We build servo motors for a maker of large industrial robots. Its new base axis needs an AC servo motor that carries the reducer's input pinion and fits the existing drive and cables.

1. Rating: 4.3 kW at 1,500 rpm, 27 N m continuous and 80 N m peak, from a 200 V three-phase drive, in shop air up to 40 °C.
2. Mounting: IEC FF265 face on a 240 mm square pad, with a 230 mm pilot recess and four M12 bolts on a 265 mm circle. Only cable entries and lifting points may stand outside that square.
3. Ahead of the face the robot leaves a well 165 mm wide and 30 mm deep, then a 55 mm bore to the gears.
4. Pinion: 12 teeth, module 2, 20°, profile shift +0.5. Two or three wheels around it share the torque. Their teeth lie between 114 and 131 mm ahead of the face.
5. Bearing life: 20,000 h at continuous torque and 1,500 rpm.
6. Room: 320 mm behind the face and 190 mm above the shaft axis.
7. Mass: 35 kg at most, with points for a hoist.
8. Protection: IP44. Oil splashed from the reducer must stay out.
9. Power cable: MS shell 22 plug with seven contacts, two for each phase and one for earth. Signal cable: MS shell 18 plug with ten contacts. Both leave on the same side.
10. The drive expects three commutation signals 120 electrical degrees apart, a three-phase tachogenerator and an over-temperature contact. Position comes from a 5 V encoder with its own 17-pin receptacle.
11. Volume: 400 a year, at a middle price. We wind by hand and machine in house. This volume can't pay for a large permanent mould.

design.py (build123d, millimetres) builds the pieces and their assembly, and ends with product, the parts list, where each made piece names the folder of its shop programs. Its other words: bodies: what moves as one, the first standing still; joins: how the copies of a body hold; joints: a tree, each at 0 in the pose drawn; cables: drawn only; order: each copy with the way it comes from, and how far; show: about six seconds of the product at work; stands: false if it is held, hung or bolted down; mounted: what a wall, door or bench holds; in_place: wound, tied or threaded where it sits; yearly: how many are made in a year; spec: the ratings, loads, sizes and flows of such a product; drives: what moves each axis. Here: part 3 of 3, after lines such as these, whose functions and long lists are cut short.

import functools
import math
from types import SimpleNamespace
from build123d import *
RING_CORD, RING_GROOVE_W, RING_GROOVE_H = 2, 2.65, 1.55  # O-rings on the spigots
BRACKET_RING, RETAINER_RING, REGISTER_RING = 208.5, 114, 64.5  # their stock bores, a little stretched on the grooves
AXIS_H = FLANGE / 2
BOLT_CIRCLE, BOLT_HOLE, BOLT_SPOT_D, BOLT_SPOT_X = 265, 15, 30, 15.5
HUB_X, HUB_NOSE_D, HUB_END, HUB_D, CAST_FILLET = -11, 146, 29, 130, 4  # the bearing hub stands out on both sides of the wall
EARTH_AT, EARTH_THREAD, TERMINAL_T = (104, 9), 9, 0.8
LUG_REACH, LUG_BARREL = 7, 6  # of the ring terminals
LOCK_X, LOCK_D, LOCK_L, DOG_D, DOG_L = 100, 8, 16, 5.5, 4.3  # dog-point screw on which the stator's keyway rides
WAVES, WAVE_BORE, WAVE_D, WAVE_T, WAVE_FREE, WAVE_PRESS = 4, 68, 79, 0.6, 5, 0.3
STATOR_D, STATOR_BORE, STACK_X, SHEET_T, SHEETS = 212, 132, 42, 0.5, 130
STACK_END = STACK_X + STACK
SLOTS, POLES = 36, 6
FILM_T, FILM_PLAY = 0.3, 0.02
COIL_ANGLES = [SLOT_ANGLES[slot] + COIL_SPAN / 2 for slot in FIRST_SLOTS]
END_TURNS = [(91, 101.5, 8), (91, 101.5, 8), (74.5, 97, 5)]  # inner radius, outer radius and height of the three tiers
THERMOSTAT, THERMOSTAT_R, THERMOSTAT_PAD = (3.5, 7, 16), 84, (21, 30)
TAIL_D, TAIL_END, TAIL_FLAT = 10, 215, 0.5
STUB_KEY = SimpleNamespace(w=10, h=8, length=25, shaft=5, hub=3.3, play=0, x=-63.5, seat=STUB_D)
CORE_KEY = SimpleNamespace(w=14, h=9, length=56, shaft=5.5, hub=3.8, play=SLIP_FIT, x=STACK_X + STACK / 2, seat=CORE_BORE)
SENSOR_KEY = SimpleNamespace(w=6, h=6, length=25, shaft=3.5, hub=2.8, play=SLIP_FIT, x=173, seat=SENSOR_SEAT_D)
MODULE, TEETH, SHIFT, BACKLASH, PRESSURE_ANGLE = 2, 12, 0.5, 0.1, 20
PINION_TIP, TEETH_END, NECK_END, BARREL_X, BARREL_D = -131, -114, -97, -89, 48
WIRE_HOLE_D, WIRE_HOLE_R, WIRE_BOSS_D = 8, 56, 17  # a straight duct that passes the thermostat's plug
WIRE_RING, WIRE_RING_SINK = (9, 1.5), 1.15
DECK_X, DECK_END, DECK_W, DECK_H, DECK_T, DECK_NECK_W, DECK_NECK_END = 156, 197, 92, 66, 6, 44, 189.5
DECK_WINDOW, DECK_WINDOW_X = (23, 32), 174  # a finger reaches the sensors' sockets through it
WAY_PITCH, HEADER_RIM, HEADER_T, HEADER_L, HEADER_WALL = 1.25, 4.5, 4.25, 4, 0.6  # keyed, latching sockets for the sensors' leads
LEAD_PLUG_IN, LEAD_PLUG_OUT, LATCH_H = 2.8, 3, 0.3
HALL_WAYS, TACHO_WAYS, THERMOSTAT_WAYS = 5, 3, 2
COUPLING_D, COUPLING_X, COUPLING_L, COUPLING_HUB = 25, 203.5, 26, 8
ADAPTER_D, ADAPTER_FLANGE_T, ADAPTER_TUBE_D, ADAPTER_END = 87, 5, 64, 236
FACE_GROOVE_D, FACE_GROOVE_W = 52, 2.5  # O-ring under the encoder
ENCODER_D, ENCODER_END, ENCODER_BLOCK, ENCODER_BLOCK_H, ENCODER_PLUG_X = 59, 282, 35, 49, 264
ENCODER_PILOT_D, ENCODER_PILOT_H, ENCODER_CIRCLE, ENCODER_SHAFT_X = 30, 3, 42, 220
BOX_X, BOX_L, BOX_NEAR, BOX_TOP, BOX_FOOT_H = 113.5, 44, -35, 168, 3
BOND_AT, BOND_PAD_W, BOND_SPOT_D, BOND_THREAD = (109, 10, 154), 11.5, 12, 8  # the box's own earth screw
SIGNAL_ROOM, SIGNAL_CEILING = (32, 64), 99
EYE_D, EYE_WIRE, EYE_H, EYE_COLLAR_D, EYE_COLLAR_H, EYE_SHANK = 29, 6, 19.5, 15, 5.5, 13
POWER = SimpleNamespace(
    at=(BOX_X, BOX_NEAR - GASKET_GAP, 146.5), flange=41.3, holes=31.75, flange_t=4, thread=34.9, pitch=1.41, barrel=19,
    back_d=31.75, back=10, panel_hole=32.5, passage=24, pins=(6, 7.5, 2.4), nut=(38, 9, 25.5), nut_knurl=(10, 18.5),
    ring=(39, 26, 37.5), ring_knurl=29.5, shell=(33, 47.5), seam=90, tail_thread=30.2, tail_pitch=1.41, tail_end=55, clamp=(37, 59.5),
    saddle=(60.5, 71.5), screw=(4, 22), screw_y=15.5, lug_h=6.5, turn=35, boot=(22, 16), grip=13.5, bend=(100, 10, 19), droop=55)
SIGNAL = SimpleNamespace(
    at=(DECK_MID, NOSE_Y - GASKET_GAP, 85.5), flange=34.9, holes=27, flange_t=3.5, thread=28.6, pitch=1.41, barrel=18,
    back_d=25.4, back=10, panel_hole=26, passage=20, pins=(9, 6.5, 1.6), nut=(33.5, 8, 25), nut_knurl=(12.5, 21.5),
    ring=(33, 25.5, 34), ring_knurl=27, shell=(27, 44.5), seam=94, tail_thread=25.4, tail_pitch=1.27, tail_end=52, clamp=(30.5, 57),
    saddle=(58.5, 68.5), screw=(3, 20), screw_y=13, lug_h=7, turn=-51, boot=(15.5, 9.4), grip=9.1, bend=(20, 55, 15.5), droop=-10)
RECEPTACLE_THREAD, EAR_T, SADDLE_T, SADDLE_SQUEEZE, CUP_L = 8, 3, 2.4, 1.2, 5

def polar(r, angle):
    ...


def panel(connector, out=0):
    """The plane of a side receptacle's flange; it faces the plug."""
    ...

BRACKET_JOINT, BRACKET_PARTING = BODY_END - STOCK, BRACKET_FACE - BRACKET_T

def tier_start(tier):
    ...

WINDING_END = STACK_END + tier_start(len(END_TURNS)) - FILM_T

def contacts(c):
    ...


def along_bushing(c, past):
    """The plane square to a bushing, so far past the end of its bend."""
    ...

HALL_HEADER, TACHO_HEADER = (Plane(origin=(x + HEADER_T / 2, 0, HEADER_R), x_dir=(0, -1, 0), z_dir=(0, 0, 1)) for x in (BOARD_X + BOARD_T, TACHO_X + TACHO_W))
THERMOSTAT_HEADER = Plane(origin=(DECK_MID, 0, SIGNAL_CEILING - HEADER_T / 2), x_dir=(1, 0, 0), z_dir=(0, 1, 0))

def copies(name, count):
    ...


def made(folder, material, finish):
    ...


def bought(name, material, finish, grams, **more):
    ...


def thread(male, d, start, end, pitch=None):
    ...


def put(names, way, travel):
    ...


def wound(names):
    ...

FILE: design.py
def connector_pieces(kind, c, shell, insert, clamp, grams):
    z, (screw, length), olive = sum(c.saddle) / 2, c.screw, "#6b6950 paint"
    return {
        f"{kind} receptacle": bought(f"MS3102A{shell}-{insert}P box receptacle", "aluminium A380", "#32312b paint", grams[0],
                                     threads=[thread(True, c.thread, (0, 0, c.barrel), (0, 0, c.flange_t + 1), c.pitch)]),
        f"{kind} receptacle gasket": made(f"{kind.lower()}_receptacle_gasket", "rubber NBR", "black rubber"),
        f"{kind} plug": bought(f"MS3106B{shell}-{insert}S straight plug", "aluminium A380", olive, grams[1],
                               threads=[thread(False, c.thread, (0, 0, c.nut[1]), (0, 0, c.barrel), c.pitch),
                                        thread(True, c.tail_thread, (0, 0, c.tail_end), (0, 0, c.shell[1]), c.tail_pitch)]),
        f"{kind} cable clamp": bought(f"MS3057-{clamp}A cable clamp nut", "aluminium A380", olive, grams[2],
                                      threads=[thread(False, c.tail_thread, (0, 0, c.shell[1]), (0, 0, c.tail_end + 0.5), c.tail_pitch)]),
        f"{kind} saddle": bought(f"saddle of cable clamp MS3057-{clamp}A", "aluminium A380", olive, 4,
                                 threads=[thread(False, screw, (EAR_T / 2, -c.screw_y, z), (c.lug_h, -c.screw_y, z))]),
        f"{kind} saddle screw": bought(f"slotted cheese-head screw M{screw}x{length} of the cable clamp", "bolt steel 23MnB4", "#5c5646 paint", screw - 2,
                                       threads=[thread(True, screw, (0, 0, 0), (0, 0, -length))]),
        f"{kind} bushing": bought(f"rubber cable bushing {c.boot[0]:g} x {c.grip:g} for clamp MS3057-{clamp}A", "rubber CR", "#3a403a rubber" if c is POWER else "black rubber", 11),
    }


def receptacle_steps(kind):
    washers = [put(copies("Power receptacle washer", 4), NEAR, 20)] if kind == "Power" else []
    return [put(f"{kind} receptacle gasket-1", NEAR, 5), put(f"{kind} receptacle-1", NEAR, 20), *washers, put(copies(f"{kind} receptacle screw", 4), NEAR, 30)]


def plug_steps(kind, c):
    x, z = polar(1, c.turn)
    sides = [(x, 0, z), (-x, 0, -z)]
    parts = ("saddle", "saddle washer", "saddle screw") if c is POWER else ("saddle", "saddle screw")
    return [put(f"{kind} plug-1", NEAR, 25), put(f"{kind} cable clamp-1", NEAR, 20), put(f"{kind} bushing-1", NEAR, 25),
            *[put(f"{kind} {part}-{k + 1}", side, 30) for part in parts for k, side in enumerate(sides)]]


def cable(d, finish, *stations):
    """Stations are a place, counted from the axis, and a direction."""
    return {"d": d, "finish": finish, "through": [["frame", [x, y, z + AXIS_H], list(way)] for (x, y, z), way in stations]}


def contact(c, k, out):
    """Contact k of a connector, so far outward from the receptacle's flange."""
    return tuple(panel(c).from_local_coords((*contacts(c)[k], out)))


def in_bushing(c, across_it, past):
    """A station in a bushing's tail, for a wire that lies off its middle."""
    turn = Rot(0, 0, c.droop)
    plane = Plane(panel(c).location * turn * along_bushing(c, past).location)
    offset = Vector(across_it[0], 0, across_it[1])
    return tuple(plane.origin + offset - plane.z_dir * offset.dot(plane.z_dir)), tuple(plane.z_dir)


FRONTWARD, BACKWARD, UP, DOWN, NEAR, FAR = (-1, 0, 0), (1, 0, 0), (0, 0, 1), (0, 0, -1), (0, -1, 0), (0, 1, 0)
BLACK, STEEL, BLACKENED = "#252423 paint", "steel", "blackened steel"
WIRE_D, LEAD_D, LINK_D, SIGNAL_D, SLEEVED_D, BUNDLE_R = 4.2, 2.8, 1.8, 1, 1.2, 4.6
POWER_LOOP, SIGNAL_LOOP, EARTH_LOOP_R = 11.5, 24, 13.5  # slack in the boxes: each is wired while it lies beside its seat
PASS_R = 68.5  # leads and links pass inside the separators here, outside the stator's bore
RED, WHITE, SOOT, GREEN = "#d8404a plastic", "#e8dfc0 plastic", "#2c2a28 plastic", "#3f7a55 plastic"
POWER_COLOURS = (SOOT, WHITE, WHITE, RED, GREEN, RED, SOOT)  # by contact, the same on both sides of the connector
EARTH_BARREL = (EARTH_AT[0], EARTH_AT[1] - LUG_REACH, AXIS_H + LUG_BARREL)
BOND_BARREL = (BOND_AT[0] - LUG_REACH, BOND_AT[1], BOND_AT[2] - LUG_BARREL)


def power_wire(k, *free, d=WIRE_D):
    """From contact k of the plug through the bushing to its cut end."""
    y, z = (v * BUNDLE_R / POWER.pins[1] for v in contacts(POWER)[k])
    x0, y0, z0 = POWER.at
    return cable(d, POWER_COLOURS[k], (contact(POWER, k, POWER.ring[1]), NEAR), ((x0 + y, y0 - POWER.tail_end, z0 + z), NEAR),
                 ((x0 + y, y0 - POWER.saddle[1], z0 + z), NEAR), in_bushing(POWER, (y, z), POWER.bend[2]), *free)


def power_lead(k, x, *stations):
    """From solder cup k round a loop in the box, and on."""
    cup = contact(POWER, k, -POWER.back - CUP_L)
    top = (cup[0] + x) / 2, 0, (cup[2] + POWER.at[2]) / 2 + LEAD_D / 2
    return cable(LEAD_D, POWER_COLOURS[k], (cup, FAR), (top, FAR), ((x - LEAD_D, POWER_LOOP, top[2] - POWER_LOOP), DOWN), *stations)


def on_end_turn(tier, angle, r):
    return (STACK_END + tier_start(tier) + END_TURNS[tier][2] / 2, *polar(r, angle))


def past_separator(angle, way):
    """A station inside the outer separator, on a slant round the bore; way is 1 toward larger angles."""
    return (STACK_END + tier_start(2) - FILM_T / 2, *polar(PASS_R, angle)), (0.45, *polar(0.9 * way, angle + 90))


def on_top_tier(angle):
    return on_end_turn(2, angle, END_TURNS[2][0]), (0, *polar(1, angle))


def motor_lead(k, tier, x, y):
    """Down through the lead bush to the end turns of a phase; the top tier is reached through a gap in the middle one, and from inside."""
    mouth, outer, way = ((x, y, AXIS_H - LEAD_D), DOWN), END_TURNS[1][1], -math.copysign(1, y)
    if tier < 2:
        return power_lead(k, x, mouth, ((x, y, math.sqrt(outer ** 2 - y ** 2)), DOWN))
    return power_lead(k, x, mouth, ((x, y, END_TURNS[2][0] + 1), DOWN), past_separator(90 + 6 * way, way), on_top_tier(90 + 10.5 * way))


def earth_link():
    """From the housing's lug once round the box, under the other leads, to the box's lug: the box swings aside and bares both earth screws."""
    turn = [((BOX_X + x, y, EARTH_BARREL[2] + 6), (*polar(1, a + 90), 0)) for a in range(225, 451, 45) for x, y in [polar(EARTH_LOOP_R, a)]]
    return cable(LEAD_D, GREEN, (EARTH_BARREL, (-0.3, -0.6, 0.7)), *turn, (BOND_BARREL, UP))


def coil_link(tier, k):
    """From coil k of a phase to the next, which lies the other way round."""
    gap, outer = COIL_ANGLES[tier] + 360 * (k + 0.5) / POLES, END_TURNS[tier][1]
    return cable(LINK_D, "copper", *[(on_end_turn(tier, gap + turn, outer + proud), (0, *polar(1, gap + turn + 90))) for turn, proud in ((-9, 0), (0, LINK_D / 2), (9, 0))])


def star_link(tier):
    """From the last coil of U or W inward between two slots, and round the separators to the last coil of V."""
    angle, (inner, _, _) = COIL_ANGLES[0], END_TURNS[tier]
    inward = [(on_end_turn(tier, angle, r), (0, *polar(-1, angle))) for r in (inner, END_TURNS[2][0])]
    if tier == 0:
        along = [((STACK_END + tier_start(1) + run, *polar(PASS_R - 1, angle)), BACKWARD) for run in (2, 5)]
        return cable(LINK_D, "white plastic", *inward, *along, on_top_tier(angle))
    return cable(LINK_D, "white plastic", *inward, past_separator(angle - 5, -1), on_top_tier(angle - 10))


def way_of(header, ways, k, out):
    """Way k of a lead plug, so far out of its socket's mouth."""
    return tuple(header.from_local_coords(((k - (ways - 1) / 2) * WAY_PITCH, 0, out)))


def signal_cup(k):
    """Stations through the passage in the signal box to solder cup k."""
    cup = contact(SIGNAL, k, -SIGNAL.back - CUP_L)
    return ((cup[0], -SIGNAL_ROOM[1] / 2 + CAST_FILLET, cup[2]), NEAR), (cup, NEAR)


def slack(x, y, to):
    """Stations up through the deck's window and round a loop in the signal box, which ends toward the receptacle at the x and z of to."""
    low = DECK_H + 4
    return [((x, y, DECK_H - DECK_T), UP), ((x, y + SIGNAL_LOOP / 2, low), FAR), (((x + to[0]) / 2, y + SIGNAL_LOOP, (low + to[2]) / 2), UP), ((to[0], y + SIGNAL_LOOP / 2, to[2]), NEAR)]


def sensor_lead(header, ways, way, k, finish):
    """From a way of the Hall or tachogenerator plug to solder cup k."""
    x, y, z = way_of(header, ways, way, LEAD_PLUG_OUT)
    return cable(SIGNAL_D, finish, ((x, y, z), UP), *slack(x, y, signal_cup(k)[0][0]), *signal_cup(k))

def thermostat_leads(way, k):
    """From the thermostat through the duct to a way of its plug, and from the socket to solder cup k."""
    plug, socket = (way_of(THERMOSTAT_HEADER, THERMOSTAT_WAYS, way, out) for out in (LEAD_PLUG_OUT, -HEADER_L))
    x, y, window = WINDING_END + FILM_T + THERMOSTAT[0] / 2, (way - 0.5) * WAY_PITCH, DECK_WINDOW_X - DECK_WINDOW[0] / 2
    return [cable(SLEEVED_D, "yellow plastic", ((x, y, THERMOSTAT_R - THERMOSTAT[2] / 2), DOWN), ((x, y, WIRE_HOLE_R + 5), DOWN), ((BRACKET_PARTING, y, WIRE_HOLE_R), BACKWARD),
                  ((window, y, WIRE_HOLE_R), BACKWARD), *slack(window + 5, y, plug), (plug, NEAR)),
            cable(SLEEVED_D, "yellow plastic", (socket, NEAR), *signal_cup(k))]


COILS = [copies(f"Coil {phase}", POLES) for phase in "UWV"]
LAMINATIONS = copies("Lamination", SHEETS)
# by phase; each coil has two liners and two wedges
LINERS = [copies(name, 2 * POLES) for name in ("Slot liner", "Slot liner W", "Slot liner V")]
WEDGES = [copies("Slot wedge", SLOTS)[2 * POLES * tier:2 * POLES * (tier + 1)] for tier in range(3)]
SEPARATORS = [copies(name, 2) for name in ("Phase separator", "Outer phase separator")]
MAGNETS = copies("North magnet", POLES) + copies("South magnet", POLES)
MAGNET_ROWS = [[f"{pole} magnet-{3 * row + k + 1}" for k in range(3) for pole in ("North", "South")] for row in (0, 1)]
WIRE = "enamelled copper wire 1.3 mm, class F, 20 turns of two wires, wound in place"
MAGNET = "sintered SmCo arc magnet R64.5 x R58.5 x 32.5, 50 deg"
FRONT_BEARING, REAR_BEARING = "deep-groove ball bearing 6310-2RS, 50x110x27", "deep-groove ball bearing 6307-2RS, 35x80x21"
TACHO = "frameless brushless tachogenerator, three-phase, 64 x 18"
ENCODER = "optical shaft encoder 59 mm, 5 V, line driver"
RATED_TORQUE, PEAK_TORQUE = 27, 80

product = {
    "name": "Brushless AC servo motor 4.3 kW with pinion and encoder",
    "yearly": 400,
    "pieces": {
        # the castings are heat treated to T6 before they are machined; the grade is given without its temper
        "Housing": made("housing", "aluminium A356", BLACK),
        "Rear bracket": made("rear_bracket", "aluminium A356", BLACK),
        "Sensor housing": made("sensor_housing", "aluminium A356", BLACK),
        "Power box": made("power_box", "aluminium A356", BLACK),
        "Signal box": made("signal_box", "aluminium A356", BLACK),
        "Adapter": made("adapter", "aluminium A356", "aluminium A356"),
        "Window cover": made("window_cover", "stainless steel 304", "stainless steel"),
        "Window gasket": made("window_gasket", "rubber NBR", "black rubber"),
        "Nameplate": made("nameplate", "aluminium 5052-H32", "#1668d8 paint"),
        "Power box gasket": made("power_box_gasket", "rubber NBR", "black rubber"),
        "Signal box gasket": made("signal_box_gasket", "rubber NBR", "black rubber"),
        "Front liner": made("front_liner", "steel C45", STEEL),
        "Rear liner": made("rear_liner", "steel C45", STEEL),
        "Bearing retainer": made("bearing_retainer", "aluminium 6061-T6", "aluminium"),
        "Lamination": made("lamination", "electrical steel M400-50A", STEEL),
        **{name: made(name.lower().replace(" ", "_"), "PET", "white plastic")
           for name in ("Slot liner", "Slot liner W", "Slot liner V", "Slot wedge", "Phase separator", "Outer phase separator", "Thermostat pad")},
        "Shaft": made("shaft", "alloy steel 42CrMo4", STEEL),
        "Rotor core": made("rotor_core", "steel C45", STEEL),
        "Balance ring": made("balance_ring", "aluminium 6061-T6", "aluminium"),
        "Pinion": made("pinion", "case-hardening steel 16MnCr5", STEEL),
        "Magnet hub": made("magnet_hub", "free-cutting steel 11SMnPb30", STEEL),
        "Hall board": made("hall_board", "FR4", "green plastic"),
        **{f"Coil {phase}": bought(WIRE, "copper", "copper", grams) for phase, grams in zip("UWV", (150, 165, 175))},
        "Thermostat": bought("winding thermostat 120 C, normally closed, 24 V 1 A, reinforced insulation tested at 3.75 kV, two double-insulated leads", "PBT-GF30", "white plastic", 2),
        **{f"{name} {half}": bought(f"{series} {half}, {ways} ways, keyed and latching, 50 V 1 A", "PBT-GF30", "#e8dfc0 plastic", 0.2)
           for name, series, ways in (("Hall", "JST GH", HALL_WAYS), ("Tacho", "JST GH", TACHO_WAYS), ("Thermostat", "wire-to-wire", THERMOSTAT_WAYS))
           for half in ("socket", "plug")},
        "North magnet": bought(MAGNET + ", north outside", "samarium cobalt", "nickel", 88),
        "South magnet": bought(MAGNET + ", south outside", "samarium cobalt", "nickel", 88),
        "Magnet band": bought("resin-impregnated glass banding tape, wound in place", "FR4", "#c9b56a plastic", 28),  # glass roving in epoxy
        "Front bearing inner ring": bought(FRONT_BEARING, "bearing steel 100Cr6", STEEL, 350),
        "Front bearing outer ring": bought(FRONT_BEARING, "bearing steel 100Cr6", STEEL, 730),
        "Rear bearing inner ring": bought(REAR_BEARING, "bearing steel 100Cr6", STEEL, 150),
        "Rear bearing outer ring": bought(REAR_BEARING, "bearing steel 100Cr6", STEEL, 310),
        "Circlip": bought("circlip DIN 471 50x2", "spring steel", BLACKENED, 10, flexible=True),
        "Shim": bought("shim ring DIN 988 63x80x0.5", "spring steel", STEEL, 7.5),
        "Wave washer": bought(f"wave spring washer for an 80 mm bearing bore, four waves, free height {WAVE_FREE}", "spring steel", BLACKENED, 6, flexible=True),
        "Shaft seal": bought("radial shaft seal JIS B 2402 TC 50x68x9 FKM", "rubber FKM", "black rubber", 26),
        "Lead bush": bought("silicone tube 17x20, cut to length", "silicone", "#b5533c rubber", 2),
        "Draw bolt washer": bought("ribbed safety washer S6, 6.4x10x0.7", "spring steel", BLACKENED, 0.3),
        "Sensor nut washer": bought("ribbed safety washer S16, 17x24x1.3", "spring steel", BLACKENED, 2),
        **{name: bought(f"parallel key DIN 6885 A {key.w}x{key.h}x{key.length}", "steel C45", STEEL, grams)
           for name, key, grams in (("Pinion key", STUB_KEY, 14), ("Core key", CORE_KEY, 52), ("Sensor key", SENSOR_KEY, 7))},
        "Bracket O-ring": {"bought": f"ORING {BRACKET_RING}x{RING_CORD}"},
        "Retainer O-ring": {"bought": f"ORING {RETAINER_RING}x{RING_CORD}"},
        "Register O-ring": {"bought": f"ORING {REGISTER_RING}x{RING_CORD}"},
        "Encoder O-ring": {"bought": f"ORING {FACE_GROOVE_D - RING_CORD}x{RING_CORD}"},
        "Lead O-ring": {"bought": f"ORING {WIRE_RING[0]}x{WIRE_RING[1]}"},
        "Tacho stator": bought(TACHO, "electrical steel M400-50A", STEEL, 190),
        "Tacho rotor": bought(TACHO, "steel C45", STEEL, 80),
        "Pole ring": bought("bonded ferrite ring magnet 46x30x3.5, six poles on its face", "ferrite", "dark grey plastic", 12),
        "Board spacer": bought("spacer 6x3.2x8", "brass C360", "nickel", 1.4),
        "Sensor nut": {"bought": "ISO4035 M16x1.5"},
        "Coupling": bought("bellows coupling 25x26, bores 10, with set screws", "aluminium 6061-T6", "aluminium", 20,
                           threads=[thread(False, 4, (COUPLING_HUB / 2, 0, COUPLING_D / 2), (COUPLING_HUB / 2, 0, TAIL_D / 2)),
                                    thread(False, 4, (COUPLING_L - COUPLING_HUB / 2, COUPLING_D / 2, 0), (COUPLING_L - COUPLING_HUB / 2, TAIL_D / 2, 0))]),
        "Encoder case": bought(ENCODER, "aluminium A380", "#151515 paint", 260,
                               threads=[thread(False, 3, (ADAPTER_END, *at), (ADAPTER_END + RECEPTACLE_THREAD, *at)) for at in (polar(ENCODER_CIRCLE / 2, a) for a in (90, 210, 330))]
                               + [thread(False, 2.5, (*at, ENCODER_BLOCK_H), (*at, ENCODER_BLOCK_H - RECEPTACLE_THREAD))
                                  for at in ((ENCODER_PLUG_X + i * SIGNAL.holes / 2, j * SIGNAL.holes / 2) for i in (-1, 1) for j in (-1, 1))]),
        "Encoder shaft": bought(ENCODER, "stainless steel 303", "stainless steel", 35),
        "Encoder receptacle": bought("box receptacle, 17 pins, flange of MS shell 18", "aluminium A380", "#7c7a64 paint", 22),
        "Encoder label": bought("self-adhesive polyester label 15x43", "PET", "#b9b9b2 plastic", 0.2, flexible=True),
        "Inspection seal": bought("self-adhesive label, round 13", "PET", "#e4eedc plastic", 0.1),
        "Stator screw": bought("dog-point set screw ISO 4028 M8x16", "bolt steel 23MnB4", BLACKENED, 4, threads=[thread(True, LOCK_D, (0, 0, LOCK_L), (0, 0, DOG_L + 1))]),
        "Earth lug": bought("crimp ring terminal M4, 2.5 to 6 mm2", "copper", "tin", 1),
        # receptacles and plugs are drawn in one with their inserts and contacts
        **connector_pieces("Power", POWER, 22, 28, 12, (40, 75, 16)),
        **connector_pieces("Signal", SIGNAL, 18, 1, 10, (26, 52, 12)),
        "Cable tie": bought("cable tie 3.6 mm", "PA6", "#c9c3a8 plastic", 0.4, flexible=True),
        "Eyebolt": bought("forged lifting eyebolt M8x13", "steel C45", BLACKENED, 30, threads=[thread(True, 8, (0, 0, 0), (0, 0, -EYE_SHANK))]),
        # screws that have no locking washer go in with thread-locking compound, which is not listed as a join
        **{name: {"bought": size, "finish": finish} for name, size, finish in (
            ("Retainer screw", "ISO4762 M5x16", BLACKENED), ("Draw bolt", "ISO4762 M6x55", BLACKENED), ("Bracket screw", "ISO4762 M6x22", BLACKENED),
            ("Board screw", "ISO7045 M3x30", "zinc steel"), ("Sensor housing screw", "ISO4762 M4x55", BLACKENED), ("Coupling set screw", "ISO4026 M4x8", BLACKENED),
            ("Adapter screw", "ISO4762 M4x14", BLACKENED), ("Clocking screw", "ISO7045 M3x10", "zinc steel"), ("Cover screw", "ISO7045 M2.5x8", "zinc steel"),
            ("Encoder screw", "ISO7045 M3x10", "zinc steel"), ("Encoder receptacle screw", "ISO7045 M2.5x8", "zinc steel"), ("Earth screw", "ISO7045 M4x8", "zinc steel"),
            ("Power box washer", "ISO7089 M4", BLACKENED), ("Power box screw", "ISO4762 M4x50", BLACKENED), ("Power receptacle washer", "ISO7089 M3", BLACKENED),
            ("Power receptacle screw", "ISO4762 M3x12", BLACKENED), ("Signal box bolt", "ISO4017 M4x45", BLACKENED), ("Signal receptacle screw", "ISO7045 M3x10", BLACKENED),
            ("Blanking bolt", "ISO4017 M8x12", BLACKENED), ("Board washer", "ISO7089 M3", "zinc steel"), ("Earth washer", "DIN137 M4", "zinc steel"))},
        **{name: bought("split spring washer DIN 127 M4", "spring steel", BLACKENED, 0.2) for name in ("Adapter washer", "Power saddle washer")},
        "Signal box washer": bought("large washer ISO 7093 M4", "mild steel S235", BLACKENED, 0.8),
    },
    "bodies": {
        "frame": ["Housing-1"],
        "rotor": ["Shaft-1", "Core key-1", "Rotor core-1", *copies("Balance ring", 2), *MAGNETS, "Magnet band-1", "Front bearing inner ring-1", "Circlip-1",
                  "Rear bearing inner ring-1", "Pinion key-1", "Pinion-1", "Draw bolt washer-1", "Draw bolt-1", "Sensor key-1", "Tacho rotor-1", "Magnet hub-1", "Pole ring-1",
                  "Sensor nut washer-1", "Sensor nut-1", "Coupling-1", *copies("Coupling set screw", 2), "Encoder shaft-1"],
    },
    "joins": [
        ["Front liner-1", "Housing-1", "press"], ["Rear liner-1", "Rear bracket-1", "press"], ["Shaft seal-1", "Bearing retainer-1", "press"],
        ["Lead bush-1", "Housing-1", "press"],
        # six seams along the grooves weld the stack, which is shrunk into the housing at 140 C
        *[[a, b, "weld"] for a, b in zip(LAMINATIONS, LAMINATIONS[1:])],
        *[[name, "Housing-1", "press"] for name in LAMINATIONS],
        *[[liner, LAMINATIONS[0], "glue"] for liners in LINERS for liner in liners],
        *[[coil, liner, "glue"] for coils, liners in zip(COILS, LINERS) for coil, liner in zip(coils, liners[::2])],
        *[[wedge, liner, "glue"] for wedges, liners in zip(WEDGES, LINERS) for wedge, liner in zip(wedges, liners)],
        *[[separator, coils[0], "glue"] for separators, coils in zip(SEPARATORS, COILS) for separator in separators],
        ["Thermostat pad-1", "Coil V-1", "glue"], ["Thermostat-1", "Thermostat pad-1", "glue"],
        ["Hall socket-1", "Hall board-1", "solder"], ["Tacho socket-1", "Tacho stator-1", "glue"], ["Thermostat socket-1", "Signal box-1", "glue"],
        *[[f"{name} plug-1", f"{name} socket-1", "snap"] for name in ("Hall", "Tacho", "Thermostat")],
        ["Pinion-1", "Shaft-1", "press"],
        ["Rotor core-1", "Shaft-1", "press"], ["Front bearing inner ring-1", "Shaft-1", "press"], ["Rear bearing inner ring-1", "Shaft-1", "press"],
        *[[ring, "Rotor core-1", "press"] for ring in copies("Balance ring", 2)],
        *[[magnet, "Rotor core-1", "glue"] for magnet in MAGNETS],
        *[["Magnet band-1", under, "glue"] for under in (*MAGNETS, *copies("Balance ring", 2))],
        ["Pole ring-1", "Magnet hub-1", "glue"],  # a jig clocks it, like the magnets, from the keyway
        ["Nameplate-1", "Signal box-1", "glue"], ["Inspection seal-1", "Signal box-1", "glue"], ["Encoder label-1", "Encoder case-1", "glue"],
        *[[f"{kind} bushing-1", saddle, "clamp"] for kind in ("Power", "Signal") for saddle in copies(f"{kind} saddle", 2)], ["Cable tie-1", "Signal bushing-1", "tie"],
    ],
    "joints": [{"name": "shaft", "type": "hinge", "on": "frame", "moves": "rotor", "at": [0, 0, AXIS_H], "axis": [1, 0, 0]}],
    # 120 turns a phase give 92 V at 1500 rpm and 1.76 N m an ampere; peak torque holds to 1250 rpm.
    "drives": [{"joint": "shaft", "by": ["Coil U-1", "North magnet-1"], "rated": RATED_TORQUE, "peak": PEAK_TORQUE, "speed": 9000, "brake": False}],
    # Rails, all from the drive in its own cabinet, which holds the fuses and the overload trip; its stop circuit and the thermostat open the phases:
    #   200 V three-phase, 15.5 A rated, 46 A peak: power plug, two 3.5 mm2 wires a phase (red U, white V, black W) to its six coils in series, which end at the star point;
    #     W is connected the other way round. Green goes to the housing's earth screw, and on to that of the power box.
    #   12 V, 50 mA: signal plug to the Hall board; three Hall lines, three tachogenerator phases and the thermostat's two leads return through the same plug.
    #     The leads of board, tachogenerator and thermostat each end in a keyed plug, so that the signal box comes off without unsoldering.
    #   5 V, 150 mA: the encoder's own receptacle, which is unplugged.
    "cables": [
        power_wire(0, ((104, -161, 154), (-0.8, -0.1, 0.6)), ((67, -150, 170), (-0.9, 0.3, 0.3))),
        power_wire(1, ((98, -156, 153), (-1, 0, 0.2)), ((64.5, -151, 163.5), (-0.8, 0.3, 0.5))),
        power_wire(2, ((95, -151.5, 150.5), (-1, 0, 0.2)), ((60, -150, 160), (-0.9, 0.1, 0.4))),
        power_wire(3, ((90, -157, 139), (-1, -0.3, 0)), ((63.5, -165, 147), (-1, -0.2, 0.3))),
        power_wire(4, ((93, -156, 129), (-1, -0.4, -0.3)), ((67, -165, 127.5), (-1, -0.2, 0)), d=3.3),
        power_wire(5, ((95, -164, 144), (-1, -0.3, 0.3)), ((70, -169, 157), (-0.9, 0, 0.5))),
        power_wire(6, ((96, -160, 149), (-1, -0.1, 0.3)), ((68, -155, 173), (-0.4, 0.1, 0.9))),
        motor_lead(3, 0, 112.5, 1.5), motor_lead(5, 0, 115, -1.5),  # U
        motor_lead(1, 2, 124, 1.45), motor_lead(2, 2, 124, -1.45),  # V
        motor_lead(0, 1, 122.5, -4.6), motor_lead(6, 1, 120, -6),  # W
        *[coil_link(tier, first + k) for tier, first in enumerate((1, 1, 0)) for k in range(POLES - 1)], star_link(0), star_link(1),
        power_lead(4, EARTH_BARREL[0] + LEAD_D, (EARTH_BARREL, (0, -0.95, -0.3))),
        earth_link(),
        cable(9, "black rubber", (contact(SIGNAL, 9, SIGNAL.ring[1]), NEAR), (contact(SIGNAL, 9, SIGNAL.saddle[1] + 0.5), NEAR),
              in_bushing(SIGNAL, (0, 0), 0), in_bushing(SIGNAL, (0, 0), SIGNAL.bend[2]), ((119, -172, 95), (-0.85, -0.52, 0.08))),
        *[sensor_lead(HALL_HEADER, HALL_WAYS, way, k, f"{colour} plastic") for way, (k, colour) in enumerate(((2, "black"), (1, "green"), (0, "blue"), (8, "brown"), (7, "red")))],
        *[sensor_lead(TACHO_HEADER, TACHO_WAYS, way, k, "grey plastic") for way, k in enumerate((3, 9, 6))],
        *thermostat_leads(0, 5), *thermostat_leads(1, 4),
    ],
    "order": [
        {"group": "stator", "steps": [
            {"put": LAMINATIONS[:1]}, *[put(name, BACKWARD, 3) for name in LAMINATIONS[1:]],
            *[put(liners, BACKWARD, 95) for liners in LINERS],
            # the coils are wound on formers, fed through the slot mouths and pressed to shape
            *[step for coils, wedges, (front, rear) in zip(COILS, WEDGES, SEPARATORS)
              for step in (wound(coils), put(wedges, BACKWARD, 95), put(front, FRONTWARD, 20), put(rear, BACKWARD, 20))],
            wound(COILS[2]), put(WEDGES[2], BACKWARD, 95), put("Thermostat pad-1", BACKWARD, 10), put("Thermostat-1", BACKWARD, 10)]},
        {"group": "rotor", "steps": [
            {"put": ["Shaft-1"]}, put("Core key-1", UP, 15), put("Rotor core-1", BACKWARD, 180), put("Balance ring-1", FRONTWARD, 125),
            *[put(row, BACKWARD, 80) for row in MAGNET_ROWS], put("Balance ring-2", BACKWARD, 110), wound(["Magnet band-1"]),
            put(["Rear bearing inner ring-1", "Rear bearing outer ring-1"], BACKWARD, 105)]},
        {"group": "retainer", "steps": [{"put": ["Bearing retainer-1"]}, put("Shaft seal-1", FRONTWARD, 15), put("Retainer O-ring-1", BACKWARD, 10)]},
        {"group": "bracket", "steps": [
            {"put": ["Rear bracket-1"]}, put("Rear liner-1", FRONTWARD, 30), put("Bracket O-ring-1", FRONTWARD, 20), put("Register O-ring-1", BACKWARD, 10),
            put("Lead O-ring-1", BACKWARD, 10)]},
        {"group": "magnet hub", "steps": [{"put": ["Magnet hub-1"]}, put("Pole ring-1", FRONTWARD, 20)]},
        {"group": "board", "steps": [{"put": ["Hall board-1"]}, put("Hall socket-1", BACKWARD, 10)]},
        {"group": "encoder", "steps": [
            {"put": ["Adapter-1"]}, put("Clocking screw-1", BACKWARD, 35), put("Encoder O-ring-1", BACKWARD, 10), put(["Encoder case-1", "Encoder shaft-1"], BACKWARD, 25),
            put(copies("Encoder screw", 3), FRONTWARD, 50), put("Encoder receptacle-1", UP, 15), put(copies("Encoder receptacle screw", 4), UP, 12),
            put("Encoder label-1", NEAR, 10), put("Register O-ring-2", FRONTWARD, 15)]},
        {"group": "power box", "steps": [
            {"put": ["Power box-1"]}, put("Earth lug-2", DOWN, 40), put("Earth washer-2", DOWN, 40), put("Earth screw-2", DOWN, 45), *receptacle_steps("Power")]},
        {"group": "signal box", "steps": [
            {"put": ["Signal box-1"]}, *receptacle_steps("Signal"), put("Thermostat socket-1", DOWN, 40), put("Thermostat plug-1", FAR, 10)]},
        {"put": ["Housing-1"]}, put("Front liner-1", FRONTWARD, 40), put("Stator screw-1", UP, 20), put("@stator", BACKWARD, 125), put("Lead bush-1", UP, 20),
        # the front bearing goes in hot, and a sleeve backs its inner ring while the rotor is guided through it
        put(["Front bearing inner ring-1", "Front bearing outer ring-1"], FRONTWARD, 40), put("@rotor", BACKWARD, 220), put("Circlip-1", FRONTWARD, 85),
        put("@retainer", FRONTWARD, 85), put(copies("Retainer screw", 4), FRONTWARD, 25), put("Shim-1", BACKWARD, 85), put("Wave washer-1", BACKWARD, 85),
        put("@bracket", BACKWARD, 105), put(copies("Bracket screw", 4), BACKWARD, 30),
        put("Pinion key-1", UP, 15), put("Pinion-1", FRONTWARD, 65),
        put("Draw bolt washer-1", FRONTWARD, 10), put("Draw bolt-1", FRONTWARD, 75),
        put("Sensor key-1", UP, 15), put(["Tacho stator-1", "Tacho rotor-1"], BACKWARD, 65), put("Tacho socket-1", UP, 15), put(copies("Board spacer", 3), BACKWARD, 15),
        put("@board", BACKWARD, 40), put(copies("Board washer", 3), BACKWARD, 10), put(copies("Board screw", 3), BACKWARD, 35),
        put("@magnet hub", BACKWARD, 50), put("Sensor nut washer-1", BACKWARD, 30), put("Sensor nut-1", BACKWARD, 30),
        put("Sensor housing-1", BACKWARD, 70), put(copies("Sensor housing screw", 3), BACKWARD, 70),
        put("Coupling-1", BACKWARD, 15), put("Coupling set screw-1", UP, 12), put("@encoder", BACKWARD, 35),
        put(copies("Adapter washer", 4), BACKWARD, 90), put(copies("Adapter screw", 4), BACKWARD, 90), put("Coupling set screw-2", FAR, 40),
        put("Window gasket-1", FAR, 10), put("Window cover-1", FAR, 10), put(copies("Cover screw", 4), FAR, 10),
        put("Power box gasket-1", UP, 10), put("Earth lug-1", UP, 10), put("Earth washer-1", UP, 10), put("Earth screw-1", UP, 12), put("@power box", UP, 15),
        put(copies("Power box washer", 2), UP, 10), put(copies("Power box screw", 2), UP, 60),
        put("Signal box gasket-1", UP, 10), put(["Hall plug-1", "Tacho plug-1"], UP, 45), put("@signal box", UP, 60),
        put(copies("Signal box washer", 4), UP, 10), put(copies("Signal box bolt", 4), UP, 50),
        put(["Nameplate-1", "Inspection seal-1"], UP, 10), put(copies("Blanking bolt", 2), UP, 20), put(copies("Eyebolt", 2), UP, 20),
        *plug_steps("Power", POWER), *plug_steps("Signal", SIGNAL), {"put": ["Cable tie-1"], "in_place": "tied"},
    ],
    "show": [{"move": {"shaft": 720}, "seconds": 2}, {"move": {"shaft": 630}, "seconds": 0.7}, {"move": {"shaft": 540}, "seconds": 0.7},
             {"move": {"shaft": -360}, "seconds": 2}, {"move": {"shaft": 0}, "seconds": 1}],
    "stands": False,
    "mounted": ["Housing-1"],
    "spec": {
        "grams": 31000,
        "volts": 200,
        "watts": 4300,
        "ip": 44,
        "mates": [["Housing-1", f"PCD {BOLT_CIRCLE}"]],
        # the tooth force of a single wheel, at the rated torque and at the peak
        "loads": [{"joint": "shaft", "newton_metres": PEAK_TORQUE},
                  *[{"on": "Pinion-1", "newtons": round(torque * 2000 / (MODULE * TEETH * math.cos(math.radians(PRESSURE_ANGLE))), -2), "way": [0, 0, -1],
                     "at": [(PINION_TIP + TEETH_END) / 2, 0, AXIS_H]} for torque in (RATED_TORQUE, PEAK_TORQUE)]],
    },
}
